We want to make a soup maker for people who cook for two to four and don't want to stand at the hob: food and stock go in, they press a key, and hot soup comes out, smooth or chunky. They want to watch it cook, so the jug must be see-through. It should make at least 1.4 L and be ready within 25 minutes from cold. We plan on 150,000 a year. It stores under wall cabinets, so no more than 320 mm tall when put away, on a 270 x 180 mm patch of worktop, and 2.2 kg at most without the cord. It runs on 220 to 240 V and takes our usual detachable cord, so it needs a standard IEC C14 inlet.

Safety matters most. Blade and heat must be dead before the lid has come up 10 mm. It mustn't boil over, must survive being switched on empty, and soup or water spilled over it mustn't reach anything live. It has to pass the household appliance standard, IEC 60335. People will carry it full by the handle, so I want a factor of 1.5 there. Somebody will also pick the whole thing up by its lid, and the jug must not drop off. Opening it shouldn't take more than 15 N from a finger or thumb.

We're an ordinary small-appliance firm: plastics and rubber moulders, press shops, casters, glassworks, machinists, platers, electronics assemblers and the usual catalogue suppliers are all within reach.

The designer's answer:

**What the brief works out to**

- I set the top mark at 1.6 L. Heating that from 20 to 100 °C takes 1.6 x 4.19 x 80 = 536 kJ, or 9 minutes at 1000 W. That leaves time to simmer and blend within 25 minutes. At 500 W the heating alone takes 18 minutes.
- Full weight is 1.9 + 1.6 = 3.5 kg, or 34 N. With the factor of 1.5 the handle must carry 52 N.
- Heater and motor together draw (1000 + 120) / 230 = 4.9 A, within the inlet's 10 A.

**Where the motor, the heat and the switch go**

| Choice | Taken | Alternative | Why it loses |
|---|---|---|---|
| Motor | In the lid, blade on a long shaft | Under the jug | The shaft pierces the hot floor, and a leak falls on mains parts. A 75 mm motor below, less the 37 mm head above, gives about 310 mm before any coupling |
| Jug | Clear copolyester, 3 mm | Glass, 3 mm | The side wall is about 271 cm³. At 2.5 against 1.18 g/cm³, glass adds 0.36 kg and takes the product to about 2.26 kg |
| Lid power | Four-pole coupler in the handle | Hinged lid with cable and switch | The lid stays tied to the jug for cleaning, and a stuck switch leaves the blade live |
| Heat | Tube on a copper spreader | Tube straight on the pan | 1000 W leaves a flat foot 7.6 mm wide at about 74 W/cm², which burns soup |

The motor's pod hangs mostly in the headroom that foam needs anyway. Overall height is 273 mm.

**A floor that heats without burning**

The pan is 0.8 mm stainless 304, dished 3 mm and non-stick coated. A 1.5 mm copper disc of 110 mm diameter is brazed under it. It spreads 1000 W over 95 cm², about 10.5 W/cm². Aluminium would be lighter but needs its own bonding process; copper and tube take the same braze.

A 140 °C thermostat and a 230 °C thermal fuse are held on the spreader in series with the tube. They guard an empty jug.

The pan is clamped under a ledge in the jug by a glass-filled ring and six screws. The jug's bosses stop the ring, so the 4 mm gasket closes to 3.2 mm, a 20% squeeze. Copolyester softens not far above 100 °C, so whether ledge and bosses keep that squeeze, boiling or switched on empty, has to be proved before release.

**Blade, shaft and seal**

The blade spans about 64 mm. At 12,300 rpm its tips move at 41 m/s. Its lowest tip clears the pan by 12 mm. Four flutes in the jug stand inward as ribs and break the swirl.

The motor's own 8 mm shaft carries the blade about 73 mm below the motor's nose, which is 17 mm across and takes an 8 x 14 x 4 bearing. I estimate the whirl peak of a 7 mm shaft at 17,700 rpm, only 3% above the 17,200 rpm of an empty jug at 240 V. Speed goes with diameter squared, so 8 mm lifts the peak to 17,700 x (8/7)² = 23,100 rpm.

A 4.2 mm square drives the blade. At the 0.5 N·m stall torque its shear stress is 500 / (0.208 x 4.2³) = 32 MPa.

One hub in the lower cover holds both the lip seal and the motor's nose, so seal and shaft share a centre. A flame-retardant mount carries motor and power board, and lines the food-grade cover.

**Foam and steam**

The probe's tip is 23.5 mm above the top mark, and about 18 mm above the soup once the pod dips in. Foam that touches it pauses the heat. Steam leaves through the spout, outside the rim seal, so no pressure builds.

**A lid that disconnects itself**

All mains for the lid, and the heater's switched live, pass through the coupler. The live, neutral and heater pins part after 3.5 mm of straight lift, earth after 6 mm. A tapered tongue catches the handle from 4 mm to either side and lines the lid up before the pins arrive.

A two-pole switch behind the inlet, kept dry outside the hooks' sump and closed only by the latched hooks, must cut all power before they let go. How the hooks' push leaves the sump without letting water through, and where the switch fits, has still to be worked out. The model that follows lacks this switch and the leak probe named below; both hold up its release.

The motor brakes without mains: a changeover relay on the power board joins it to its supply only while mains is there, and at rest puts a resistor across it. The boards are drawn bare, so relay and resistor aren't in the model yet.

Two opposed buttons carry hooks that catch the handle's top by 2 mm each. Each moves 3 mm, and both must be squeezed. The one spring between them has a rate of about 0.63 N/mm. It is 8.6 mm compressed at rest and 14.6 mm when squeezed: 5.4 to 9.2 N.

A folding bail lifts the lid. Its pins push up on the cap, whose four screws pass the load to the upper cover.

**Spills in a handle full of wires**

Hooks, tongue and socket need holes in the handle's top. All of them empty into one sump, whose floor falls 15° to a gutter through the far flank. The socket's leads leave through a squeezed grommet higher up. A sloping roof covers the inlet's tabs, and a hood with a drip edge covers the inlet's face.

**How each piece is made at 150,000 a year**

| Pieces | Material | Process and what it asks |
|---|---|---|
| Jug | Copolyester | Injection moulded; 1.35° of wall draft, slides for two lugs |
| Lower cover | PP, food grade | Injection moulded; slides for the seal groove |
| Base, handle halves | PP V0 | Injection moulded; the handle parts on its middle plane |
| Upper cover, cap | ABS V0 | Injection moulded; cored bosses, windows open to the parting |
| Bail; buttons | ABS; acetal | Injection moulded; cored from the hidden side |
| Clamp ring, motor mount | PBT-GF30 V0 | Injection moulded; drafted bosses |
| Rim seal, floor gasket, grommet, feet, bungs | Silicone | Compression moulded; the floor gasket parts half way up, clear of its lands |
| Cover gasket; film | Silicone sponge; PET | Die cut; flat |
| Pan; spreader | Stainless 304; copper | Blanked and dished; a shallow shared form |
| Blade | Stainless 304 | Progressive die, edges ground; 18 mm bend radius |
| Probe; spring | Stainless 304 | Cold headed, thread rolled; coiled |
| Two boards | FR4 | Etched and soldered; mains kept apart from 5 V |

Bought: motor with shaft, lip seal, heating tube, thermostat, thermal fuse, thermistor, inlet, coupler halves, weld studs, O-ring, terminals, wire, screws, nuts and washers.

**Order of assembly**

1. Weld studs to the pan, braze on spreader and tube, coat the pan, then fit thermostat, fuse and earth.
2. Fit gasket and heater in the jug, then clamp ring, base and three feet.
3. Lay inlet, socket, grommet, wires and the fourth foot in one handle half. Close the other over the jug's lugs and drive five screws.
4. Fit seal, thermistor and probe in the lower cover. Lower in the motor on its mount, with a sleeve over the shaft's end, then fit the blade with thread lock.
5. Fit lid plug, power board and cover gasket. Join the upper cover, already holding cap, control board, bail and latch, with ten screws from below. Shut the six wells over the soup with bungs and fit the rim seal.

**Check against the brief**

| Target | Verdict |
|---|---|
| At least 1.4 L | Met: 1.6 L at the top mark |
| Ready in 25 min | To be tested; about 21 min estimated |
| See-through; smooth or chunky | Clear jug: met. Both textures to be tested |
| 320 mm tall, put away | Met: 273 mm, bail folded (about 343 mm raised) |
| 270 x 180 mm | Met: 237 x 161 mm, over the inlet's hood and the lid |
| 2.2 kg | Met as drawn: 1.9 kg, which leaves 0.3 kg for the switch, the leak probe and the boards' parts |
| 220 to 240 V, C14 inlet | Inlet met; running empty at 240 V to be tested, for the shaft's whirl |
| Dead within 10 mm of lift | Power: met on a straight lift, 3.5 mm. Missed by a lid tipped up from the spout, which opens 3.5 x 223 / 40 = 19.5 mm there first, counted from the tail's end; the two-pole switch must go in to cut power first, then this and the blade's run-down are to be tested |
| No boil-over; safe when empty | To be tested, including the heater's overshoot |
| Spills; IEC 60335 | Spills with the lid off miss: they reach the socket's live contacts, which that switch must make dead. A leak past the shaft's seal misses too: it reaches the motor. The rest to be tested |
| Handle, factor 1.5 | To be tested hot; 52 N on a 7.3 mm lever bends the upper lug's root to about 4.5 MPa, and the handle's outward pull adds under 1 MPa |
| Jug stays on when lifted by the lid | To be tested |
| 15 N to open | Not yet shown: the spring takes 9.2 N at each button, which leaves 5.8 N for friction; that, and the pull of pins and rim seal as the lid lifts, must be measured; to be worked out again if closing the switch takes a stiffer spring |

Weak spots, all still open:

- The hooks hold the lid on one side only. Lifted full by the bail, the jug pries on them against the tail's end: about 25 N x 130 / 33 mm, or some 50 N on each hook. The lid may gape about 4 mm at the spout; the seal's lip sits 7 mm below the rim. 50 N at 3.5 mm bends a 22 x 2.5 mm hook to about 8 MPa, where acetal yields near 60; the lift itself is still to be tested.
- The whirl margin at 240 V is about 34%, 23,100 against 17,200 rpm. That leaves out the thicker shaft's own added weight, which lowers it somewhat, and must be proved with the real armature.
- The lip seal sits below the soup at the top mark, and the lid may be rinsed from below but never immersed. A leak would reach the 230 V motor, so a gap above the seal must lead it to a probe that cuts the heat and both of the motor's wires. Setting the seal lower, not the motor higher, makes room for the gap and keeps the shaft's length. The need is missed until the seal's lower seat, the gap's way out past the motor's nose, and the probe's place and lead are worked out.
- The handle's lapped seams are not gasketed; they rely on drainage. If the spill test finds water at live parts, they need a gasket.
- Air in the lid may reach 70 °C, so the motor may run only in 20 s bursts, two minutes in all, not continuously. Its windings' temperature after a program has yet to be checked against their insulation class.

design.py (build123d, millimetres) builds the pieces and their assembly, and ends with product, the parts list, where each made piece names the folder of its shop programs. Its other words: bodies: what moves as one, the first standing still; joins: how the copies of a body hold; joints: a tree, each at 0 in the pose drawn; after: joints that move first; holds_by: the pair that keeps a setting, or hand, or load; stops: copies that meet at the end of a range; springs: their two ends; cables: drawn only; order: each copy with the way it comes from, and how far; show: about six seconds of the product at work; comes_out: pulls right out; carries: the load of its use; yearly: how many are made in a year; spec: the ratings, loads, sizes and flows of such a product. Part 1 of 2:

FILE: design.py
"""Soup maker, 1.6 L, 1000 W: a clear jug on a heated pan, and a latched lid that carries motor, blade and controls."""
from functools import cache
from math import cos, radians, sin, tan

from build123d import *


# Mouldings and screws
WALL = 2.2
DRAFT = 0.55  # ribs and bosses
PILOT, CLEAR, BOSS_D, WELL_D = 2.45, 3.2, 6.2, 6.2  # for 2.9 tapping screws
SMALL_PILOT, SMALL_CLEAR, SMALL_BOSS_D = 1.8, 2.5, 5  # for 2.2 tapping screws
NUT_H, WASHER_T, WIDE_WASHER_T, LOCK_T, TAG_T = 2.4, 0.5, 0.8, 0.8, 0.7  # M3 nut, plain, wide and spring washer; terminals and brackets

# Jug
JUG_Z, RIM_Z, JUG_FOOT_R, RIM_R, JUG_WALL = 44, 235, 74.5, 79, 3
LEDGE_Z, LEDGE_R = 46, 60.5
COLLAR_R = 64.8  # stiffens the ledge beside the gasket, and centres it
SPOUT_X, SPOUT_R, SPOUT_DROP, SPOUT_ROOT_X, SPOUT_ROOT_R = -71, 21, 50, -58, 15
FLUTE_R, FLUTE_DEPTH, FLUTE_TOP, FLUTE_NOSE = 10, 3.8, 128, 50
LEVELS = (124, 141.5)  # where the jug holds 1.3 and 1.6 L
LUGS, LUG_T, LUG_R = [(86, 222), (83, 55)], 3, 6.5  # x, z
LUG_SLOT = 2.4  # the lower lug slides on its boss as the hot jug grows
SPIGOT_Z, SPIGOT_R = 41, 72.5  # centres the base
CLAMP_PITCH_R, CLAMP_ANGLES = 68.2, range(30, 360, 60)

# Heater and base
PAN_T, PAN_R, DISH_R, DISH_RUN, DISH_DEPTH, DISH_BEND = 0.8, 63.7, 42.5, 4, 3, 5
GASKET_T, GASKET_GAP, GASKET_R, GASKET_W, GASKET_LAND = 4, 3.2, 62.4, 2.6, 1  # 40 Shore A, on narrow lands, squeezed 20%
PAN_Z = LEDGE_Z - GASKET_GAP - PAN_T  # underside of the rim
DISH_Z = PAN_Z - DISH_DEPTH
SPREADER_R, SPREADER_T, STUD_HOLE = 55, 1.5, 5.2  # it follows the dish, under four fifths of the floor
SPREADER_Z = DISH_Z - SPREADER_T
TUBE_R, TUBE_ARC = 34, 300
THERMOSTAT_Y, THERMOSTAT_PITCH, FUSE_STUD, EARTH_STUD = 15, 24, (0, -1), (0, -20)  # the thermostat lies nearer the tube than the fuse
THERMOSTAT_STUDS = [(side * THERMOSTAT_PITCH / 2, THERMOSTAT_Y) for side in (-1, 1)]
STUDS = [*THERMOSTAT_STUDS, FUSE_STUD, EARTH_STUD]
RING_Z, RING_T, RING_BOSS_Z = 35.5, 2.5, 27
BASE_R, BASE_TOP, FOOT_H, FOOT_D, FOOT_STEM = 75, 43.8, 3.5, 12, 5
BASE_WAIST_R, BASE_HEEL_R = 73.2, 68.5
FOOT_PITCH_R, FOOT_ANGLES = 58, (0, 120, 240)
BASE_PITCH_R, BASE_ANGLES = 56, (60, 180, 300)
DUCT_W, DUCT_Z = 18, 27  # wires from handle to base

# Handle
HALF_W, HANDLE_TOP, REAR_X = 24, 234.8, 143
# y, rear, underside, height and width of the lower corner
HANDLE_EDGE = [(0, REAR_X, 19, 16, 6), (11, 142.5, 19.3, 16, 6), (21, 137.5, 23, 16, 6)]
HANDLE_BAND = [HANDLE_EDGE[-1], (23, 134.5, 32, 16, 10), (HALF_W, 131, 43, 16, 15)]
WINDOW_X, WINDOW_Z, WINDOW_W, WINDOW_H, WINDOW_BLEND = 102, 140, 30, 140, 10.5
POST_X, POST_W, POST_HALF = 108, 26, 9
LINE_X, LINE_LOW, LINE_HIGH, LINE_TAIL, LINE_W, LINE_DEPTH = 130.5, 44.5, 228, 266, 0.6, 0.3  # the fine line round the side panels
HANDLE_SCREWS = [*LUGS, (130, 175), (130, 97), (94, 45)]  # x, z; driven from the far side
BOSS_Y, HANDLE_HEAD_Y = 3, 5.2
INLET_X, INLET_Z, INLET_CUT, INLET_FLANGE, INLET_PANEL = 139, 50, (27.5, 20), (31, 24), 2  # IEC 60320 C14
HOOD_X, HOOD_Z, HOOD_H, HOOD_HALF, HOOD_FALL = 144.9, 66, 6, 14, 1.5  # its gutter falls to both sides of the inlet, over a drip edge
LAP_T, LAP_H, LAP_PLAY, REAR_LAP = 1, 2.5, 0.2, (68.5, 232)  # the halves overlap where the hand grips and where spills run

# Coupler between lid and handle, and the tongue that steers it home
COUPLER_X, COUPLER_L, SOCKET_HALF, PLUG_HALF, SHELF_Z = 109, 26, 10.5, 7.5, 225
SOCKET_FACE_Z, SOCKET_Z, SOCKET_LEAD_Z, LEAD_D = HANDLE_TOP + 2, 217, 222, 2.2  # its face stands proud, so that spills run off
POLES = {"heater": (-6.5, 4), "live": (-6.5, -4), "neutral": (6.5, -4), "earth": (6.5, 4)}
PLUG_EAR_X, PLUG_EAR_Z, PLUG_EAR_T = 17, 243, 1.6
PIN_W, PIN_T, PIN_TIP_Z, PIN_TOP_Z, SLOT_L, SLOT_W = 4, 1, 223.5, 241, 7, 2.2  # flat pins in long slots, which let the lid tilt as it is lifted
CONTACT_L, CONTACT_Z = 9, {pole: SOCKET_FACE_Z - (6 if pole == "earth" else 8.5) for pole in POLES}  # earth meets first
TONGUE_X, TONGUE_L, TONGUE_W, TONGUE_KNEE_Z, TONGUE_Z = 132.5, 8, 12, 220.5, 212.5  # it catches 4 to each side, and is in line before the pins arrive
BRACE_X = 125  # stiffens the handle's top between socket and tongue

# One sump under hooks, socket and tongue, and a roof over the inlet's tabs
BAFFLE_T, BAFFLE_END_X, SUMP_X = 1.8, REAR_X - 1.8, 95.6
GUTTER_X, GUTTER_Z, GUTTER_W, GUTTER_H, GUTTER_FALL = 124, 204.5, 4, 2.5, 3  # from the sump's lowest line out through the far flank
BAFFLES = [  # x, z along their wet faces
    [(92.4, 233.5), (SUMP_X, SHELF_Z - 0.8), (SUMP_X, 216.5), (WINDOW_X, 211)],  # the sump's wall, down onto the window's arch
    [(111, 208), (GUTTER_X, GUTTER_Z), (BAFFLE_END_X, 209)],  # its floor, from the arch to the back
    [(108, 63.5), (BAFFLE_END_X, 75)],  # the roof, whose eave drips into the post
]
LEAD_SLOT_Z, LEAD_SLOT_HALF, LEAD_SLOT_H, LEAD_LANES = 219, 14.4, 3.8, (8.6, 12.2)  # the socket's leads leave the sump high up, under the shelf
GROMMET_X, GROMMET_T, GROMMET_H = 92.9, 3, 5  # it seals them in their slot, squeezed 19 to 24%

# Lower cover
LID_R, FLANGE_Z, COVER_Z = 80.5, 237, 238.3
PLUG_R, PLUG_Z, POD_R, POD_FOOT_R, POD_Z, POD_BLEND, LOWER_WALL = 68.5, 209, 40, 38, 125, 13, 2.4
NECK_R, GROOVE_R, GROOVE_Z, GROOVE_H, LIP_R, LIP_Z, SEAL_STRETCH = 69.7, 67, 225, 6, 76.2, 2.7, 1.2
CENTRING_R, CENTRING_ANGLES = 75.6, (30, 120, 210, 300)
PROBE_X, STEM_Z, PROBE_HEAD_D, PROBE_HEAD_H, PROBE_HEAD_R = -58, 168, 4.6, 3, 2
PROBE_D, PROBE_L, PROBE_THREAD, PROBE_SEAT_Z = 3, 53.5, 7.5, 214
PROBE_TAG_Z, O_RING_DEPTH = PROBE_SEAT_Z + WASHER_T + NUT_H, 1.9  # the terminal is locked between two nuts
SENSOR_AT, SENSOR_D, SENSOR_CAP_D, SENSOR_SEAT_Z, SENSOR_TIP_Z = (0, 19.5), 7, 4, 131, 116  # its earthed cap, under the lower level, is the probe's return
COVER_PITCH_R, COVER_ANGLES = 73, (20, 90, 160, 200, 270, 340)
TAIL_SCREWS = [(x, y) for x in (85, 132) for y in (-13.5, 13.5)]  # they take the latch's pull into the upper cover
WEIR_Z, UPSTAND_H, DRAIN_W = 243, 4, 1.8  # what keeps spills in the tail and under the cap out of the head
COVER_HEAD_Z, SPACER_Z, BUNG_D, BUNG_H = 242.8, 245, 6.8, 4.5  # bungs shut the screw wells over the soup
COVER_GASKET_D, COVER_GASKET_T = (154.4, 160.8), 2  # sponge, squeezed 35%

# Upper cover, cap and bail
TOP_Z, CROWN, LID_LEAN, TAIL_DRAFT = 272, 1, 5.5, 2
TAIL_ROWS = [(11, 142.5, TOP_Z + 0.1, 28), (21, 137.5, TOP_Z + 0.1, 24), (HALF_W, 131, 265, 16)]  # y, rear, top, corner radius
BAIL_TURN, BAIL_H, BAIL_R, BAIL_GAP, PIVOT_D, PIVOT_END, BAIL_SWING = 45, 15, 65.9, 0.3, 5, 61.5, 93
PIVOT_Z, BAIL_WALL, BAIL_RIBS = TOP_Z - BAIL_H / 2, 2.6, range(105, 260, 10)  # pins, channel and ribs
DECK_Z, DECK_HOLE_R = TOP_Z - BAIL_H - BAIL_GAP, 50
NOTCH_X, NOTCH_Z, NOTCH_W = -71, 249, 38
VENTS, VENT_W, VENT_H, PASSAGE_W, PASSAGE_H = (-8.8, -4.4, 0, 4.4, 8.8), 2, 10, 16, 14
CAP_R, PANEL_R, PANEL_Z, PANEL_T, FILM_D, FILM_T = 65, 48.3, 271, 2, 96, 0.175
CAP_Z = TOP_Z - WALL
CAP_PITCH_R, CAP_ANGLES = 57.5, (45, 135, 225, 315)
DISPLAY_AT, DISPLAY_WINDOW = (0, 32), (41.2, 13.8)
LAMPS, LAMP_D = [(x, 16) for x in (-33, -11, 11, 33)], 3.4
KEYS, KEY_D = [(-20, -18), (20, -18)], 14

# Latch
BUTTON_W, BUTTON_Z, BUTTON_TOP, BUTTON_BACK, BUTTON_SEAT, BUTTON_TRAVEL = 28, 235.3, 261.5, 14, 21.2, 3
HOOK_W, HOOK_T, HOOK_CATCH, HOOK_Z, HOOK_TIP_Z, EAR_T, RUNNER_L = 22, 2.5, 2.2, 232.1, 226.5, 2, 4.5  # 0.2 of slack under the handle's top
ARM_X, ARM_L, ARM_H, ARM_T, FORK_Y = 8, 21, 7, 2.6, 5  # the buttons' arms pass each other, and each runs in a fork
SPRING_Z, SPRING_D, SPRING_WIRE, SPRING_COILS, SPRING_FREE = 254, 6.2, 0.7, 20, 51

# Drive
SHAFT_D, BLADE_Z = 8, 61.5
TENON, STUD_D, STUD_L, BLADE_LOCK_T = 4.2, 4, 5, 0.9  # the shaft ends in a square and an M4 thread; a spring washer lies under the nut
BLADE_T, HUB_L, HUB_W, WING_L, WING_RISE, BLADE_BEND_R, EDGE_ANGLE = 1.2, 6, 14, 20, 24, 18, 22
CUTTING_EDGE = [(2, -HUB_W / 2), (WING_L, 0)]  # along the wing, across it
SEAL_D, SEAL_H, SEAL_Z, SEAL_MOUTH_D = 16, 7, 126.8, 13.5  # lip seal 8 x 16 x 7, DIN 3760 AS; the wide mouth lets it be rinsed
SEAL_SEAT_D, HUB_TOP = 15.8, 138  # 0.4 tight on the seal's rubber skin of 16.2, as the hot hub swells by 0.2
MOTOR_D, MOTOR_L, MOTOR_Z, MOTOR_HOLES = 45, 75, 141, [(-16, 0), (16, 0)]
NOSE_D, NOSE_Z = 17, SEAL_Z + SEAL_H + 0.3  # the motor's bearing nose stands in the hub and keeps the seal down
MOTOR_TABS = {"motor+": (10, 13), "motor-": (-10, 13), "earth": (10, -13)}
MOUNT_T, MOUNT_WALL, MOUNT_R, MOUNT_PITCH_R, MOUNT_ANGLES = 2.5, 1.6, 34, 28.5, (30, 150, 270)
MOUNT_Z = MOTOR_Z - MOUNT_T
TRAY_Z, TRAY_R, TRAY_TOP, SENSOR_WAY, PROBE_WAY, WAY_D = 223, 64.2, 240, (0, 27), (-48.5, 0), 10  # the mount's tray, and holes that pass the leads' JST PH plugs

# Boards
BOARD_T, WIRE_HOLE = 1.6, 1.6
POWER_Z, POWER_R, POWER_HOLE_R, POWER_END_X = 230.5, 61.5, 9, -44
POWER_SCREWS = [(50, 29), (50, -29), (-36, 44), (-36, -44)]
POWER_PADS = {"heater": (24, 52), "live": (44, 38), "neutral": (32, -14), "motor+": (53.5, 9), "motor-": (47.5, 9), "earth": (-34, -30), "link": (-36, 12)}
CONTROL_Z, CONTROL_R = 259.7, 47
CONTROL_SCREWS = [(-33, -24), (33, -24), (-28, 29), (28, 29)]
CONTROL_PADS = {"link": (-36, 2), "probe": (-14, -37), "sensor": (36, 0)}


def polar(r, angles):
    return [(r * cos(radians(a)), r * sin(radians(a))) for a in angles]


def jug_r(z):
    return JUG_FOOT_R + (RIM_R - JUG_FOOT_R) * (z - JUG_Z) / (RIM_Z - JUG_Z)


def lid_r(z):
    return LID_R - (z - COVER_Z) * tan(radians(LID_LEAN))


def tail_y(z):
    return HALF_W - (z - COVER_Z) * tan(radians(TAIL_DRAFT))


COVER_SCREWS = polar(COVER_PITCH_R, COVER_ANGLES) + TAIL_SCREWS
PLUG_SCREWS = [(COUPLER_X + side * PLUG_EAR_X, 0) for side in (-1, 1)]
TO_BAIL = Rot(0, 0, BAIL_TURN)  # the bail's frame: it lies toward -x and swings about y
TO_HANDLE = Rot(-90, 0, 0)  # z turned to point out of the handle's far side
CUT = Mode.SUBTRACT


def profile(*corners):
    """A polygon; a corner's third number rounds it."""
    with BuildSketch() as face:
        Polygon(*[c[:2] for c in corners], align=None)
        for x, y, *radius in corners:
            if radius:
                fillet(face.vertices().sort_by_distance((x, y, 0))[0], radius[0])
    return face.sketch


def spun(*corners):
    """An (r, z) profile revolved about z."""
    with BuildPart() as body:
        with BuildSketch(Plane.XZ):
            add(profile(*corners))
        revolve(axis=Axis.Z)
    return body.part


def prism(plane, start, end, *corners):
    """A profile on a plane, extruded from start to end along the plane's normal."""
    with BuildPart() as body:
        with BuildSketch(plane.offset(start)):
            add(profile(*corners))
        extrude(amount=end - start, dir=plane.z_dir)
    return body.part


def peg(d, tip, root, draft=0):
    """A round on z, d across at its tip and widening by the draft toward its root."""
    return spun((0, tip), (d / 2, tip), (d / 2 + abs(root - tip) * tan(radians(draft)), root), (0, root))


def pilot(d, mouth, floor):
    """A cored hole, d across at its mouth."""
    return peg(d - 2 * abs(floor - mouth) * tan(radians(DRAFT)), floor, mouth, DRAFT)


def rib(length, width, tip, root, draft=DRAFT):
    """A plate on z, length x width at its tip and widening by the draft toward its root."""
    grow = 2 * abs(root - tip) * tan(radians(draft))
    with BuildPart() as body:
        with BuildSketch(Plane.XY.offset(tip)):
            Rectangle(length, width)
        with BuildSketch(Plane.XY.offset(root)):
            Rectangle(length + grow, width + grow)
        loft(ruled=True)
    return body.part


def block(xs, ys, zs):
    return Solid.make_box(xs[1] - xs[0], ys[1] - ys[0], zs[1] - zs[0], Plane((xs[0], ys[0], zs[0])))


# ---------------------------------------------------------------- jug, heater and base
@cache
def flutes(inset):
    """Four round-nosed bars that lean with the jug's wall and shape its flutes, and the base's."""
    r, nose = FLUTE_R + inset, FLUTE_NOSE + inset
    with BuildPart() as bar:
        with BuildSketch(Plane.XZ):
            with BuildLine():
                Polyline((0, FLUTE_TOP + (nose**2 - (nose - r) ** 2) ** 0.5), (0, -5), (r, -5), (r, FLUTE_TOP))
                RadiusArc((r, FLUTE_TOP), (0, FLUTE_TOP + (nose**2 - (nose - r) ** 2) ** 0.5), -nose)
            make_face()
        revolve(axis=Axis.Z)
    leaning = Plane((jug_r(0) + FLUTE_R - FLUTE_DEPTH, 0, 0), x_dir=(1, 0, jug_r(0) - jug_r(1)), z_dir=(jug_r(1) - jug_r(0), 0, 1))
    return [Rot(0, 0, a) * leaning.location * bar.part for a in range(45, 360, 90)]


@cache
def jug_form(inset):
    """The jug's outside, or with its wall as the inset, the room inside."""
    foot = LEDGE_Z + inset if inset else JUG_Z
    corner = (jug_r(foot) - inset, foot, 1.5) if inset else (JUG_FOOT_R, foot)
    with BuildPart() as form:
        add(spun((0, foot), corner, (RIM_R - inset, RIM_Z), (0, RIM_Z)))
        for x, z, r in ((SPOUT_ROOT_X, RIM_Z - SPOUT_DROP, SPOUT_ROOT_R), (SPOUT_X, RIM_Z, SPOUT_R)):
            with BuildSketch(Plane((x, 0, z))):
                Circle(r - inset)
        loft(ruled=True)
        add(flutes(inset), mode=CUT)
    return form.part


def make_jug():
    with BuildPart() as spigot:
        add(peg(2 * SPIGOT_R - 0.2, SPIGOT_Z, JUG_Z, 1))
        add(flutes(WALL + 0.3), mode=CUT)
    with BuildPart() as seat:
        add(peg(2 * (SPIGOT_R - WALL) - 0.2, LEDGE_Z, SPIGOT_Z - 1, 1))
        add(flutes(JUG_WALL + 1.2), mode=CUT)
        add(peg(2 * (COLLAR_R + WALL), SPIGOT_Z, LEDGE_Z, 1), mode=CUT)
        add(peg(2 * COLLAR_R, LEDGE_Z, SPIGOT_Z, 1))
    with BuildPart() as jug:
        add([jug_form(0), spigot.part])
        for x, z in LUGS:
            with BuildSketch(Plane.XZ):
                with Locations((x - LUG_R, z)):
                    SlotCenterToCenter(2 * LUG_R, 2 * LUG_R)
                with Locations((x, z)):
                    SlotOverall(BOSS_D + 0.1 + (0 if (x, z) == LUGS[0] else LUG_SLOT), BOSS_D + 0.1, rotation=90, mode=CUT)
            extrude(amount=LUG_T / 2, both=True)
        add([jug_form(JUG_WALL), seat.part], mode=CUT)
        add(peg(2 * LEDGE_R, LEDGE_Z, LEDGE_Z + JUG_WALL, 10), mode=CUT)
        with Locations(*polar(CLAMP_PITCH_R, CLAMP_ANGLES)):
            add(peg(BOSS_D, RING_Z + RING_T, LEDGE_Z, DRAFT))
            add(pilot(PILOT + 0.05, RING_Z + RING_T, LEDGE_Z + 0.7), mode=CUT)
        for z in LEVELS:
            tick = spun((jug_r(z) - 0.2, z - 0.4), (RIM_R, z - 0.9), (RIM_R, z + 0.9), (jug_r(z) - 0.2, z + 0.4))
            add(tick & block((-6, 6), (-RIM_R - 1, 0), (z - 1, z + 1)), mode=CUT)
    return jug.part


def pan_skin(up, rim=PAN_R):
    """The pan's underside (0), its top (PAN_T) or the spreader's underside, from the axis to the rim."""
    shift = (PAN_T - up) / 3
    return [(0, up), (DISH_R + shift, up, DISH_BEND + PAN_T - up), (DISH_R + DISH_RUN + shift, DISH_DEPTH + up, DISH_BEND + up), (rim, DISH_DEPTH + up)]


def make_pan():
    with BuildPart() as pan:
        with BuildSketch(Plane.XZ):
            add(profile(*pan_skin(0), *pan_skin(PAN_T)[::-1]))
        revolve(axis=Axis.Z)
    return pan.part


def make_spreader():
    """Its top, which lies against the pan, begins at z = 0."""
    with BuildPart() as spreader:
        with BuildSketch(Plane.XZ):
            add(profile(*pan_skin(-SPREADER_T, SPREADER_R), *pan_skin(0, SPREADER_R)[::-1]))
        revolve(axis=Axis.Z)
        with Locations(*STUDS):
            Hole(STUD_HOLE / 2)
    return spreader.part


def make_floor_gasket():
    half = [(GASKET_LAND / 2, 0), (GASKET_W / 2, GASKET_T / 2 - 0.5), (GASKET_W / 2, GASKET_T / 2 + 0.5), (GASKET_LAND / 2, GASKET_T)]
    with BuildPart() as gasket:
        add(spun(*[(GASKET_R + r, z) for r, z in half], *[(GASKET_R - r, z) for r, z in half[::-1]]))
        add(spun((GASKET_R, 1.5), (PAN_R + 0.1, 1.5), (PAN_R + 0.1, -1.6), (COLLAR_R - 0.1, -1.6), (COLLAR_R - 0.1, 2.5), (GASKET_R, 2.5)))  # the skirt centres the pan
    return gasket.part


def make_clamp_ring():
    land = PAN_Z - RING_Z
    with BuildPart() as ring:
        with BuildSketch():
            Circle(CLAMP_PITCH_R - 1)
            with Locations(*polar(CLAMP_PITCH_R - 0.5, CLAMP_ANGLES)):
                Circle(4)
            Circle(BASE_PITCH_R - 4, mode=CUT)
            with Locations(*polar(CLAMP_PITCH_R, CLAMP_ANGLES)):
                Circle(CLEAR / 2 + 0.1, mode=CUT)
        extrude(amount=RING_T)
        add(spun((PAN_R - 3, RING_T), (PAN_R - 0.3, RING_T), (PAN_R - 0.5, land), (PAN_R - 2.8, land)))
        with Locations(*polar(BASE_PITCH_R, BASE_ANGLES)):
            add(peg(BOSS_D, RING_BOSS_Z - RING_Z, 0, DRAFT))
            add(pilot(PILOT + 0.05, RING_BOSS_Z - RING_Z, 0.8), mode=CUT)
    return ring.part

def bowl(inset, top=BASE_TOP):
    floor, heel = FOOT_H + inset, BASE_HEEL_R - 0.7 * inset
    with BuildPart() as form:
        with BuildSketch(Plane.XZ) as section:
            with BuildLine():
                Polyline((BASE_R - inset, top), (0, top), (0, floor), (heel, floor))
                ThreePointArc((heel, floor), (BASE_WAIST_R - inset, 24), (BASE_R - inset, top))
            make_face()
            fillet(section.vertices().sort_by_distance((heel, floor, 0))[0], 7 - inset)
        revolve(axis=Axis.Z)
    return form.part


@cache
def base_form(inset):
    with BuildPart() as form:
        add(bowl(inset))
        add(flutes(inset), mode=CUT)
    return form.part


def base_duct():
    return prism(Plane.YZ, 60, 80, (-DUCT_W / 2, DUCT_Z, 3), (DUCT_W / 2, DUCT_Z, 3), (DUCT_W / 2 + 1, BASE_TOP), (-DUCT_W / 2 - 1, BASE_TOP))

def make_base():
    with BuildPart() as base:
        add(base_form(0))
        add([base_form(WALL), base_duct()], mode=CUT)
        with Locations(*polar(BASE_PITCH_R, BASE_ANGLES)):
            add(peg(WELL_D + 3.2, RING_BOSS_Z, FOOT_H + 1, DRAFT))
            add([peg(WELL_D, RING_BOSS_Z - WALL, FOOT_H, DRAFT), peg(CLEAR + 0.2, RING_BOSS_Z, FOOT_H)], mode=CUT)
        with BuildSketch(Plane.XY.offset(FOOT_H)):
            with Locations(*polar(FOOT_PITCH_R, FOOT_ANGLES)):
                Circle(FOOT_STEM / 2)
            with PolarLocations(36, 12):
                SlotOverall(16, 2.5)  # vents and drains
        extrude(amount=WALL, mode=CUT)
    return base.part


def make_foot():
    neck, top = FOOT_STEM / 2, FOOT_H + WALL + 0.1
    with BuildPart() as foot:
        add(spun((0, 0), (FOOT_D / 2 - 0.3, 0, 1), (FOOT_D / 2, FOOT_H), (neck, FOOT_H), (neck, top), (neck + 0.7, top), (neck + 0.7, top + 0.6), (neck - 0.7, top + 3), (0, top + 3)))
    return foot.part


# ---------------------------------------------------------------- handle
def handle_section(y, rear, low, high, wide, inset):
    y *= 1 - inset / HALF_W
    rear, low, top = rear - inset, low + inset, HANDLE_TOP - inset - y * tan(radians(1))
    with BuildSketch(Plane.XZ.offset(-y)) as section:
        with BuildLine():
            Polyline((rear, low + high), (rear, top), (60, top), (60, low - 1), (rear - wide, low + 1))
            TangentArc((rear, low + high), (rear - wide, low + 1), tangent=(0, -1))
        make_face()
    return section.sketch


@cache
def handle_form(inset):
    """The far half of the handle as a solid, or with its wall as the inset, the room inside."""
    with BuildPart() as post:
        with Locations(Pos(POST_X, 0, FOOT_H + 14) * TO_HANDLE):
            add(rib(POST_W - 0.3 - 2 * inset, 27.7 - 2 * inset, POST_HALF - inset, 0, 0.95))
        fillet(post.edges().filter_by(Axis.Z).group_by(Axis.Y)[-1], 4.5 - inset)
    with BuildPart() as form:
        loft([handle_section(*row, inset) for row in HANDLE_EDGE], ruled=True)
        loft([handle_section(*row, inset) for row in HANDLE_BAND])
        with BuildSketch(Plane.XZ):
            with Locations((WINDOW_X, WINDOW_Z)):
                SlotOverall(WINDOW_H + 2 * inset, WINDOW_W + 2 * inset, rotation=90)
        extrude(amount=-HALF_W - 1, taper=-2, mode=CUT)
        fillet(form.faces().sort_by(Axis.Y)[-1].inner_wires()[0].edges(), WINDOW_BLEND - inset)
        add(post.part)
    return form.part


def handle_openings():
    """What is open toward the parting: for the socket and the hook, the lid's tongue, the inlet, the foot, and the post's drain."""
    socket, hook, ledge, side = COUPLER_L / 2 + 0.2, HOOK_W / 2 + 1, BUTTON_BACK + HOOK_T + 0.2, SOCKET_HALF + 0.2
    edge = [(socket + 0.15, 0), (socket, side), (hook + 0.1, side), (hook, ledge)]
    return [
        Pos(COUPLER_X, 0) * prism(Plane.XY, HOOK_Z - 0.5, RIM_Z, *edge, *[(-x, y) for x, y in edge[::-1]]),
        Pos(TONGUE_X, 0, HANDLE_TOP - 1.5) * TO_HANDLE * rib(TONGUE_L + 2, 4, TONGUE_W / 2 + 0.15, 0),
        Pos(INLET_X - 2, 0, INLET_Z) * TO_HANDLE * rib(6, INLET_CUT[0], INLET_CUT[1] / 2, 0),
        *[Pos(x, 0) * peg(d, FOOT_H - 0.5, FOOT_H + WALL + 0.5) for x, d in ((POST_X, FOOT_STEM), (POST_X - 8.5, 3))],
    ]


def side_panel(inset):
    rear, low, high = LINE_X - inset, LINE_LOW + inset, LINE_HIGH - inset
    return prism(Plane.XZ, -HALF_W - 1, LINE_DEPTH - HALF_W, (60, low - 2), (rear, low, 15 - inset), (rear, high, 10 - inset), (60, high))


def baffle_section(path, thick, grow):
    """A strip behind a baffle's wet face, grown all round."""
    with BuildSketch() as strip:
        with BuildLine():
            Polyline(*path)
            offset(amount=thick, side=Side.RIGHT, kind=Kind.INTERSECTION)
        make_face()
        if grow:
            offset(amount=grow, kind=Kind.INTERSECTION)
    return strip.sketch


def lead_slot(side):
    return Pos(SUMP_X - BAFFLE_T / 2, 0, LEAD_SLOT_Z) * TO_HANDLE * rib(BAFFLE_T + 1, LEAD_SLOT_H, side * LEAD_SLOT_HALF, -side * (LAP_H + 1))


def gutter():
    """It begins under the near half's lip, so what seeps into the lap also runs outward."""
    return Pos(GUTTER_X, 0, GUTTER_Z + 0.1) * TO_HANDLE * rib(GUTTER_W, GUTTER_H, LAP_H, HALF_W + 1, GUTTER_FALL)


def hood_section(y, fall, lift):
    """A gutter on top, and a drip edge with a throat behind it underneath."""
    root, out, top, low = REAR_X - 3.5, HOOD_X - lift / 2, HOOD_Z + HOOD_H - fall, HOOD_Z + lift
    with BuildSketch(Plane.XZ.offset(-y)) as section:
        Polygon((root, low + 1.3), (HOOD_X - 1.5, low + 1.3), (HOOD_X - 0.7, low), (out, low), (out, top), (HOOD_X - 0.7, top), (HOOD_X - 1.2, top - 1.5), (root, top - 1.5), align=None)
    return section.sketch


def seam_lap(play):
    """The near half's lip across the seam, on the baffles, round the window and down the back; with play, its rebate in the far half."""
    with BuildPart() as lap:
        with BuildSketch(Plane.XZ):
            add([baffle_section(path, (BAFFLE_T - LAP_PLAY) / 2, play) for path in BAFFLES])
            with Locations((WINDOW_X, WINDOW_Z)):
                for inset, mode in ((WALL + play, Mode.ADD), (WALL - LAP_T - play, CUT)):
                    SlotOverall(WINDOW_H + 2 * inset, WINDOW_W + 2 * inset, rotation=90, mode=mode)
            with Locations((REAR_X - WALL + LAP_T / 2, sum(REAR_LAP) / 2)):
                Rectangle(LAP_T + 2 * play, REAR_LAP[1] - REAR_LAP[0] + 2 * play)
        extrude(amount=-LAP_H - play)
    return lap.part


def inlet_seat():
    return Pos(INLET_X + 5, 0, INLET_Z) * TO_HANDLE * rib(10, INLET_FLANGE[0] + 0.4, 0, HALF_W)


@cache
def handle_shell():
    """The far half without its screw bosses; the near half mirrors it."""
    front = lambda y, z, lean: (jug_r(z) + 1.2 + lean * (0.8 + y * tan(radians(DRAFT))), y)
    with BuildPart() as ribs:
        for z in (JUG_Z + 0.2, RIM_Z):  # the wall along the jug
            with BuildSketch(Plane.XY.offset(z)):
                Polygon(front(0, z, -1), front(0, z, 1), front(HALF_W, z, 1), front(HALF_W, z, -1), align=None)
        loft(ruled=True)
        for path in BAFFLES:
            for y in (0, HALF_W):
                with BuildSketch(Plane.XZ.offset(-y)):
                    add(baffle_section(path, BAFFLE_T, y * tan(radians(DRAFT))))
            loft(ruled=True)
        with Locations(Pos(COUPLER_X, 0, SHELF_Z - 0.8) * TO_HANDLE):  # the shelf under socket and hook, open to the sump at its rear
            add(rib(COUPLER_L + 2, 1.4, PLUG_HALF, HALF_W))
        with Locations(*[Pos(COUPLER_X + x, 0, SHELF_Z + 4) * TO_HANDLE for x in (-7, 0, 7)]):  # gussets under the hook's ledge
            add(rib(1.2, 9, BUTTON_BACK + HOOK_T + HOOK_CATCH + 0.5, HALF_W))
        with Locations(Pos(BRACE_X, 0, HANDLE_TOP - 4) * TO_HANDLE):
            add(rib(1.4, 5, 0, HALF_W))
        with Locations(Pos(INLET_X + 1, 0, INLET_Z) * TO_HANDLE):  # the inlet's panel
            add(rib(2 * (INLET_PANEL + 1), INLET_FLANGE[0] + 4, 0, HALF_W))
    with BuildPart() as shell:
        add(handle_form(0))
        loft([hood_section(0, 0, 0), hood_section(HOOD_HALF, HOOD_FALL, 0.3)], ruled=True)
        add(handle_form(WALL) - ribs.part, mode=CUT)
        add(jug_room(), mode=CUT)
        with Locations(*[Pos(x - 3, 0, z) * TO_HANDLE for x, z in LUGS]):
            add(rib(16, 2 * LUG_R + LUG_SLOT + 0.4, LUG_T / 2 + 0.15, -1, 0), mode=CUT)
        add([side_panel(0) - side_panel(LINE_W), inlet_seat(), *handle_openings()], mode=CUT)
    return shell.part


def jug_room():
    """Jug and base with a little play, where the handle meets them."""
    return [spun((0, JUG_Z), (JUG_FOOT_R + 0.2, JUG_Z), (jug_r(RIM_Z + 1) + 0.2, RIM_Z + 1), (0, RIM_Z + 1)), bowl(-0.25, JUG_Z)]


def make_handle_body():
    with BuildPart() as body:
        add([mirror(handle_shell(), Plane.XZ, mode=Mode.PRIVATE), seam_lap(0)])
        add(lead_slot(-1), mode=CUT)
        with Locations(*[Pos(x, 0, z) * TO_HANDLE for x, z in HANDLE_SCREWS]):
            add(peg(BOSS_D - 0.2, BOSS_Y, 1 - HALF_W, DRAFT))
            add(pilot(PILOT, BOSS_Y, WALL - HALF_W), mode=CUT)
    return body.part


def make_handle_cover():
    with BuildPart() as cover:
        add(handle_shell())
        add(Pos(GUTTER_X, 0, GUTTER_Z - 1.4) * TO_HANDLE * rib(GUTTER_W + 2.4, 1.6, 0, HALF_W, GUTTER_FALL) & handle_form(WALL / 2))  # the gutter's bed
        add([seam_lap(LAP_PLAY), lead_slot(1), gutter()], mode=CUT)
        with Locations(*[Pos(x - 4.5, 0, z) * TO_HANDLE for x, z in LUGS]):  # ties to the wall along the jug
            add(rib(4, 5.4, LUG_T / 2 + 0.15, HALF_W - 2))
        for x, z in HANDLE_SCREWS:
            play = 0.1 if (x, z) == LUGS[0] else 1.2  # the top boss locates the halves
            with Locations(Pos(x, 0, z) * TO_HANDLE):
                add(peg(WELL_D + 3.4, LUG_T / 2 + 0.15, HALF_W - 1, DRAFT))
                add([peg(BOSS_D + play, 0, BOSS_Y), peg(CLEAR + 0.4, 0, HALF_W), peg(WELL_D, HANDLE_HEAD_Y, HALF_W + 1, DRAFT)], mode=CUT)
    return cover.part


def make_lead_grommet():
    with BuildPart() as grommet:
        with BuildSketch(Plane.YZ):
            RectangleRounded(2 * LEAD_SLOT_HALF + 0.8, GROMMET_H, 1)
            with Locations(*[(side * y, 0) for y in LEAD_LANES for side in (-1, 1)]):
                Circle(LEAD_D / 2, mode=CUT)
        extrude(amount=GROMMET_T)
    return grommet.part


# ---------------------------------------------------------------- lid
@cache
def pod_form(inset):
    """Plug and pod of the lower cover, or the room inside them."""
    floor, step, plug = POD_Z + inset, PLUG_Z + inset, PLUG_R - 1.5 * inset
    return spun((0, floor), (POD_FOOT_R - inset, floor, POD_BLEND - inset), (POD_R - inset, step, 2 + inset), (plug - 0.4, step, 5 - inset), (plug, FLANGE_Z), (0, FLANGE_Z))


def neck_room():
    """The room widens above the rim seal's groove."""
    return peg(2 * (NECK_R - LOWER_WALL), GROOVE_Z + GROOVE_H + WALL, FLANGE_Z, 1)


def tongue_form(inset):
    """The tongue under the tail, or the room inside it."""
    length, width = TONGUE_L - 2 * inset, TONGUE_W - 2 * inset
    with BuildPart() as form:
        for z, size in ((COVER_Z, (length, width)), (TONGUE_KNEE_Z, (length - 0.4, width - 0.4)), (TONGUE_Z + 2 * inset, (3 - 0.7 * inset, 4))):
            with BuildSketch(Plane((TONGUE_X, 0, z))):
                RectangleRounded(*size, 0.6)
        loft(ruled=True)
    return form.part


def make_lower_cover():
    floor, step = POD_Z + LOWER_WALL, PLUG_Z + LOWER_WALL
    edge = [(60, HALF_W), *[(rear, y) for y, rear, _, _ in TAIL_ROWS[::-1]]]
    with BuildPart() as cover:
        add(prism(Plane.XY, RIM_Z, COVER_Z, *edge, *[(x, -y) for x, y in edge[::-1]]))
        add(peg(2 * LID_R, RIM_Z, COVER_Z), mode=CUT)
        add([peg(2 * LID_R, RIM_Z, FLANGE_Z), pod_form(0), tongue_form(0)])
        add(spun((0, GROOVE_Z - 3), (PLUG_R - 0.5, GROOVE_Z - 3), (NECK_R - 0.15, GROOVE_Z - 1.5), (NECK_R, FLANGE_Z), (0, FLANGE_Z)))  # the groove's shoulders
        with Locations(*[Rot(0, 0, a) * Pos(CENTRING_R - 4, 0) for a in CENTRING_ANGLES]):
            add(rib(7.8, 2.6, GROOVE_Z + GROOVE_H + 0.3, RIM_Z, 2))
        add([pod_form(LOWER_WALL), neck_room(), tongue_form(2)], mode=CUT)
        add(spun((GROOVE_R, GROOVE_Z + 0.1), (NECK_R + 0.1, GROOVE_Z), (NECK_R + 0.1, GROOVE_Z + GROOVE_H), (GROOVE_R, GROOVE_Z + GROOVE_H - 0.1)), mode=CUT)
        # one hub holds the lip seal, behind a lead-in of 20 degrees, and the motor's nose
        add(peg(NOSE_D + 4, HUB_TOP, floor, DRAFT))
        add(spun((0, POD_Z), (SEAL_MOUTH_D / 2, POD_Z), (SEAL_MOUTH_D / 2, SEAL_Z), (SEAL_SEAT_D / 2, SEAL_Z), (SEAL_SEAT_D / 2 + 0.06, NOSE_Z - 1), (NOSE_D / 2 + 0.05, NOSE_Z + 0.6),
                 (NOSE_D / 2 + 0.08, HUB_TOP - 0.5), (NOSE_D / 2 + 0.5, HUB_TOP), (0, HUB_TOP)), mode=CUT)
        with Locations(SENSOR_AT):
            add(peg(SENSOR_D + 3.6, SENSOR_SEAT_Z, floor - 1, DRAFT))
            add(peg(SENSOR_D - 0.5, POD_Z, SENSOR_SEAT_Z, DRAFT), mode=CUT)
        with Locations(*polar(MOUNT_PITCH_R, MOUNT_ANGLES)):
            add(peg(BOSS_D, MOUNT_Z, floor, DRAFT))
            add(pilot(PILOT, MOUNT_Z, floor + 1), mode=CUT)
        with Locations((PROBE_X, 0)):
            add([peg(6, STEM_Z, PLUG_Z, 1.3), peg(7.6, PLUG_Z - 3, PLUG_Z, 20), peg(9, PROBE_SEAT_Z, step)])
            add([peg(3.2, STEM_Z, PROBE_SEAT_Z, 0.5), peg(5.4, PROBE_SEAT_Z - O_RING_DEPTH, PROBE_SEAT_Z)], mode=CUT)
        with Locations(*PLUG_SCREWS):
            add(peg(SMALL_BOSS_D, PLUG_EAR_Z, COVER_Z, DRAFT))
            add(pilot(SMALL_PILOT, PLUG_EAR_Z, COVER_Z - 1), mode=CUT)
        add(spun((LID_R + 0.4, COVER_Z), (LID_R + 2.1, COVER_Z), (LID_R + 2, WEIR_Z), (LID_R + 0.5, WEIR_Z)) & Pos(LID_R, 0) * rib(20, 42, WEIR_Z, COVER_Z, 1))
        with Locations(*COVER_SCREWS):
            add(peg(WELL_D + 1.8, SPACER_Z, FLANGE_Z, DRAFT))
            add([pilot(WELL_D - 0.2, RIM_Z, COVER_HEAD_Z), peg(CLEAR + 0.2, COVER_HEAD_Z, SPACER_Z)], mode=CUT)
        with BuildSketch(Plane((COUPLER_X, 0, RIM_Z))):
            Rectangle(COUPLER_L + 0.4, 2 * PLUG_HALF + 0.4)
            with GridLocations(0, 2 * (BUTTON_BACK - BUTTON_TRAVEL + 10), 1, 2):  # the buttons' notches end their travel
                Rectangle(BUTTON_W + 0.4, 20)
        extrude(amount=COVER_Z - RIM_Z, mode=CUT)
    return cover.part


def tail_section(y, rear, top, corner, inset):
    rear, top = rear - 1.1 * inset, top - inset
    with BuildSketch(Plane.XZ.offset(-y * (1 - inset / HALF_W))) as section:
        add(profile((60, COVER_Z), (rear, COVER_Z), (rear - 1, top, corner - inset), (60, top)))
    return section.sketch


@cache
def cover_form(inset):
    """Head and tail of the upper cover as a solid, or the room inside them."""
    top = TOP_Z - inset
    flanks = lambda less: prism(Plane.YZ, 0, REAR_X + 1, *[(side * (tail_y(z) - less), z) for side, z in ((-1, COVER_Z), (1, COVER_Z), (1, top), (-1, top))])
    with BuildPart() as form:
        loft([tail_section(*row, inset) for row in [(-y, *rest) for y, *rest in TAIL_ROWS[::-1]] + TAIL_ROWS], ruled=True)
        add(flanks(inset or LINE_DEPTH), mode=Mode.INTERSECT)
        if not inset:  # the line on the tail is a step
            add(flanks(0) & prism(Plane.XZ, -30, 30, (60, COVER_Z), (LINE_X, COVER_Z), (LINE_X, LINE_TAIL, 16), (60, LINE_TAIL)))
        add(spun((0, COVER_Z), (LID_R - inset, COVER_Z), (lid_r(top) - inset, top, 0.8), (0, top)))
    return form.part


def bail_bed(inset):
    """The ledge for the bail and the finger notch under it, in the bail's frame."""
    end, floor = BAIL_H / 2 + BAIL_GAP + inset, DECK_Z - inset
    with BuildPart() as notch:
        with Locations((NOTCH_X + inset - 10, 0)):
            add(rib(20, NOTCH_W + 2 * inset, NOTCH_Z - inset, DECK_Z + 1, 6))
        fillet(notch.edges().group_by(Axis.Z)[0].filter_by(Axis.X), 3.5 + inset)
    with BuildPart() as bed:
        add(prism(Plane.XZ, -90, 90, (-90, floor), (end - 0.1, floor, end - 0.2), (end + 0.3, TOP_Z + 1), (-90, TOP_Z + 1)))
        add(notch.part)
    return bed.part


def tail_windows():
    """Open toward the parting: the buttons' windows, and vents for the motor and the buzzer."""
    buttons = Pos(COUPLER_X, 0) * rib(BUTTON_W + 0.5, 60, BUTTON_TOP + 0.3, COVER_Z, 0.6)
    return [buttons, *[Pos(REAR_X - 2, y) * rib(6, VENT_W, COVER_Z + VENT_H, COVER_Z) for y in VENTS]]

def make_upper_cover():
    well_r, stop_y = CAP_R - WALL, BUTTON_BACK + EAR_T + 0.2
    with BuildPart() as fork:  # guides the tip of a button's arm
        add(rib(ARM_T + 5, 1.4, BUTTON_TOP - ARM_H, TOP_Z))
        add(rib(ARM_T + 0.35, 4, BUTTON_TOP, BUTTON_TOP - ARM_H), mode=CUT)
    with BuildPart() as ribs:  # what stands in the room
        add(spun((LID_R - 1.8, COVER_Z), (LID_R - 0.3, COVER_Z), (LID_R, TOP_Z), (LID_R - 2.1, TOP_Z)))  # the skirt goes on across the tail
        add(block((70, 90), (-HALF_W, HALF_W), (COVER_Z, TOP_Z)), mode=Mode.INTERSECT)
        add(Pos(LID_R, 0) * rib(20, PASSAGE_W, COVER_Z + PASSAGE_H, COVER_Z, 3), mode=CUT)  # wires and air
        add([TO_BAIL * bail_bed(WALL), peg(2 * (CAP_R + WALL + 0.1), DECK_Z - WALL, TOP_Z, 1)])
        with Locations(*COVER_SCREWS):
            add(peg(BOSS_D - 0.2, SPACER_Z, TOP_Z, DRAFT))
        with Locations(*[Rot(0, 0, a) * Pos(COVER_PITCH_R + 4, 0) for a in COVER_ANGLES]):
            add(rib(5, 1.6, SPACER_Z + 0.5, TOP_Z))
        with Locations((COUPLER_X, 0)):
            with GridLocations(BUTTON_W + 2.2, 2 * stop_y + 10, 2, 2):  # guides, whose ends stop the buttons' ears
                add(rib(1.2, 10, COVER_Z + 0.2, TOP_Z, 0.5))
            with GridLocations(2 * ARM_X, 0, 2, 1):  # rails over the buttons and their arms
                add(rib(1.4, 2 * HALF_W, BUTTON_TOP + 0.3, TOP_Z))
            with Locations((ARM_X, -FORK_Y), (-ARM_X, FORK_Y)):
                add(fork.part)
    with BuildPart() as hollows:  # seen from above, in the bail's frame
        add(bail_bed(0))
        add(peg(2 * CAP_R - 0.4, CAP_Z, NOTCH_Z, 0.8), mode=CUT)
        add([peg(2 * well_r - 0.4, DECK_Z, CAP_Z, 0.8), peg(2 * CAP_R + 0.6, CAP_Z, TOP_Z), peg(2 * DECK_HOLE_R, DECK_Z - WALL, DECK_Z)])
        add(peg(2 * CAP_R + 0.2, DECK_Z, CAP_Z, 0.8) & prism(Plane.XZ, -90, 90, (11.2, DECK_Z), (90, DECK_Z), (90, CAP_Z), (10.9, CAP_Z)))
        r = PIVOT_D / 2 + 0.2
        add(prism(Plane.XZ, -CAP_R - 1, CAP_R + 1, (-r, PIVOT_Z - r, r - 0.1), (r, PIVOT_Z - r, r - 0.1), (r + 0.15, TOP_Z), (-r - 0.15, TOP_Z)))
        add(rib(DRAIN_W, 2 * CAP_R + 2, DECK_Z, PIVOT_Z))  # the deck drains onto the bail's ledge
    with BuildPart() as cover:
        add(cover_form(0))
        add(cover_form(WALL) - ribs.part, mode=CUT)
        add([TO_BAIL * hollows.part, *tail_windows()], mode=CUT)
        add(spun((DECK_HOLE_R, DECK_Z), (DECK_HOLE_R + 1.6, DECK_Z), (DECK_HOLE_R + 1.5, DECK_Z + UPSTAND_H), (DECK_HOLE_R + 0.1, DECK_Z + UPSTAND_H)))
        with Locations(*polar(BAIL_R + 1.2, (BAIL_TURN + 150, BAIL_TURN + 210))):  # pips on which the bail rests
            add(peg(3, DECK_Z + BAIL_GAP, DECK_Z))
        for x, y in COVER_SCREWS:
            under_bail, at_rear = x + y < 0, x > COUPLER_X
            add(Pos(x, y) * pilot(PILOT, SPACER_Z, DECK_Z - 1.6 if under_bail else 260 if at_rear else CAP_Z - 0.3), mode=CUT)
        with Locations(*polar(CAP_PITCH_R, CAP_ANGLES)):
            add(peg(CLEAR, DECK_Z - WALL, DECK_Z), mode=CUT)
    return cover.part


def make_top_cap():
    under = PANEL_Z - PANEL_T
    with BuildPart() as cap:
        add(spun((0, under), (PANEL_R + 1, under), (PANEL_R + 2, CAP_Z), (CAP_R, CAP_Z), (CAP_R - 0.1, TOP_Z, 0.5), (PANEL_R + 1.7, TOP_Z + CROWN), (PANEL_R, PANEL_Z), (0, PANEL_Z)))
        with BuildSketch(Plane.XY.offset(under)):
            with Locations(DISPLAY_AT):
                RectangleRounded(*DISPLAY_WINDOW, 0.6)
            with Locations(*LAMPS):
                Circle(LAMP_D / 2)
            with Locations(*KEYS):
                Circle(KEY_D / 2)
        extrude(amount=PANEL_T, mode=CUT)
        with Locations(*polar(CAP_PITCH_R, CAP_ANGLES)):
            add(peg(BOSS_D - 0.2, DECK_Z, CAP_Z, DRAFT))
            add(pilot(PILOT, DECK_Z, CAP_Z), mode=CUT)
        with Locations(*CONTROL_SCREWS):
            add(peg(SMALL_BOSS_D, CONTROL_Z + BOARD_T, under, DRAFT))
            add(pilot(SMALL_PILOT, CONTROL_Z + BOARD_T, under), mode=CUT)
        with Locations(*[TO_BAIL * Pos(0, side * (CAP_R - 1.4)) for side in (-1, 1)]):  # tongues that shut the bail's bearings
            add(rib(PIVOT_D - 0.2, 2.2, PIVOT_Z + PIVOT_D / 2 + 0.2, CAP_Z))
    return cap.part


def make_panel_film():
    with BuildPart() as film:
        with BuildSketch():
            Circle(FILM_D / 2)
        extrude(amount=FILM_T)
    return film.part


def bail_ring(inset):
    half, low = BAIL_H / 2 - inset, -BAIL_H / 2
    return spun((BAIL_R + inset, low), (lid_r(PIVOT_Z + low) - inset, low), (lid_r(PIVOT_Z + half) - inset, half, 0.8 + inset / 4), (BAIL_R + 0.3 + inset, half, 0.5 + inset / 3))


def bail_form(inset):
    """The bail about its pivot as a solid, or the channel under it."""
    half, low = BAIL_H / 2 - inset, -BAIL_H / 2
    with BuildPart() as form:
        add(bail_ring(inset))
        with BuildSketch(Plane.XZ):
            if inset:
                add(profile((-90, low), (-PIVOT_D / 2 + 0.3, low), (-PIVOT_D / 2, half), (-90, half)))
            else:
                with Locations((-45, 0)):
                    SlotCenterToCenter(90, BAIL_H)
        extrude(amount=90, both=True, mode=Mode.INTERSECT)
    return form.part


def bail_end_rooms():
    """Pockets that core out the bail's round ends."""
    return [Pos(1.9, side * (BAIL_R + 6)) * rib(4.4, 6, 3.6, -BAIL_H / 2, 1.5) for side in (-1, 1)]


def make_bail():
    with BuildPart() as ribs:  # a zigzag that keeps the channel from twisting
        with Locations(*[Rot(0, 0, a) * Pos(BAIL_R + 6, 0) * Rot(0, 0, 50 * (-1) ** i) for i, a in enumerate(BAIL_RIBS)]):
            add(rib(16, 1.4, 2 - BAIL_H / 2, BAIL_H / 2))
    with BuildPart() as bail:
        add(bail_form(0))
        with Locations(Rot(90, 0, 0), Rot(-90, 0, 0)):
            add(peg(PIVOT_D, PIVOT_END, BAIL_R + 1))
        add([bail_form(BAIL_WALL) - ribs.part, *bail_end_rooms()], mode=CUT)
    return bail.part


def make_latch_button():
    middle, high, hook = (BUTTON_Z + BUTTON_TOP) / 2, BUTTON_TOP - BUTTON_Z, BUTTON_BACK + HOOK_T
    with BuildPart() as button:
        with Locations(Pos(0, 0, middle) * TO_HANDLE):
            add(rib(BUTTON_W - 0.2, high - 0.2, HALF_W + 0.5, BUTTON_BACK, 0.55))
        add(prism(Plane.YZ, -20, 20, (tail_y(230), 230), (30, 230), (30, 270), (tail_y(270), 270)), mode=CUT)
        chamfer(button.faces().sort_by(Axis.Y)[-1].edges(), 0.4)
        add(block((-BUTTON_W / 2 - 2.8, BUTTON_W / 2 + 2.8), (BUTTON_BACK, BUTTON_BACK + EAR_T), (COVER_Z + 0.1, BUTTON_TOP - 0.5)))  # ears
        add(prism(Plane.YZ, -HOOK_W / 2, HOOK_W / 2, (BUTTON_BACK, BUTTON_Z + 1), (BUTTON_BACK, HOOK_TIP_Z), (hook - 0.5, HOOK_TIP_Z), (hook + HOOK_CATCH, HOOK_Z - 0.8), (hook + HOOK_CATCH, HOOK_Z), (hook, HOOK_Z), (hook, BUTTON_Z + 1)))
        with Locations(Pos(0, 0, middle) * TO_HANDLE):
            add(rib(BUTTON_W - 4.2, high - 4.2, BUTTON_SEAT, BUTTON_BACK, 1), mode=CUT)
        with Locations(*[Pos(side * (BUTTON_W / 2 + 1.5), 0, COVER_Z + 1.15) * TO_HANDLE for side in (-1, 1)]):  # runners on the tail's floor
            add(rib(2.2, 1.9, BUTTON_BACK - RUNNER_L, BUTTON_BACK))
        with Locations(Pos(ARM_X, 0, BUTTON_TOP - 0.3 - ARM_H / 2) * TO_HANDLE):  # a long arm keeps it from tipping and skewing
            add([rib(ARM_T, ARM_H, BUTTON_BACK - ARM_L, BUTTON_BACK), Pos(0, 0.8) * rib(ARM_T + 0.4, ARM_H - 1.2, BUTTON_BACK, BUTTON_SEAT)])
        with Locations(Pos(0, 0, SPRING_Z) * TO_HANDLE):  # guides the spring
            add(peg(3.8, 7, BUTTON_SEAT, DRAFT))
    return button.part


def make_latch_spring():
    with BuildPart() as spring:  # the room that its coils take as fitted
        with BuildSketch():
            Circle(SPRING_D / 2)
            Circle(SPRING_D / 2 - SPRING_WIRE, mode=CUT)
        extrude(amount=2 * BUTTON_SEAT)
    return spring.part


def make_cover_gasket():
    with BuildPart() as gasket:
        with BuildSketch():
            Circle(COVER_GASKET_D[1] / 2)
            Circle(COVER_GASKET_D[0] / 2, mode=CUT)
        extrude(amount=COVER_GASKET_T)
    return gasket.part


def make_bung():
    with BuildPart() as bung:
        add(spun((0, 0), (BUNG_D / 2, 0), (BUNG_D / 2, BUNG_H - 1), (BUNG_D / 2 - 0.6, BUNG_H), (0, BUNG_H)))
    return bung.part


def make_rim_seal():
    """As moulded. Stretching it into its groove also carries the lip out against the jug. The lip stands level, and bends either way."""
    bore, back = GROOVE_R - SEAL_STRETCH, GROOVE_R + 3.6
    with BuildPart() as seal:
        add(spun((bore, 0.1), (back - 0.3, 0.1), (back, LIP_Z - 0.4, 0.4), (LIP_R, LIP_Z), (LIP_R, LIP_Z + 0.6), (back, LIP_Z + 1, 0.4), (back - 0.3, GROOVE_H - 0.1), (bore, GROOVE_H - 0.1)))
    return seal.part


# ---------------------------------------------------------------- drive and probe
def mount_form(inset):
    """Cup and tray of the motor mount as a solid, or the room inside them."""
    floor, tray = MOUNT_Z + inset * MOUNT_T / MOUNT_WALL, TRAY_Z + inset
    return spun((0, floor), (MOUNT_R - inset, floor, 2.4 - inset), (MOUNT_R + 1.6 - inset, tray, 2 + inset), (TRAY_R - 0.3 - inset, tray, 2.6 - inset), (TRAY_R - inset, TRAY_TOP), (0, TRAY_TOP))


def make_motor_mount():
    """It carries motor and power board, and lines the lower cover: a flame barrier, and a second wall against the soup's heat."""
    tray = TRAY_Z + MOUNT_WALL
    with BuildPart() as mount:
        add(mount_form(0))
        add(mount_form(MOUNT_WALL), mode=CUT)
        for places, d in (([(0, 0)], NOSE_D + 0.2), (MOTOR_HOLES, 4.5), (polar(MOUNT_PITCH_R, MOUNT_ANGLES), CLEAR + 0.6), ([SENSOR_WAY, PROBE_WAY], WAY_D)):
            with Locations(*places):
                Hole(d / 2, 2 * TRAY_TOP)
        with Locations(*POWER_SCREWS):
            add(peg(SMALL_BOSS_D, POWER_Z, tray, DRAFT))
            add(pilot(SMALL_PILOT + 0.05, POWER_Z, tray), mode=CUT)
    return mount.part


def wing_outline():
    """One wing, from the end of its bend: swept back, with the cutting edge toward -y."""
    return [(0, HUB_W / 2), (0, -HUB_W / 2), *CUTTING_EDGE, (WING_L, 3.5, 1), (WING_L * 0.55, HUB_W / 2, 25)]


def wing_frame(side):
    """Where a wing's underside begins: the wing toward +x is bent up, the other down."""
    centre = Vector(side * HUB_L, 0, BLADE_T + BLADE_BEND_R if side > 0 else -BLADE_BEND_R)
    return Pos(centre) * Rot(0, -WING_RISE, 0) * Pos(0, 0, -centre.Z) * Rot(0, 0, 90 - 90 * side)
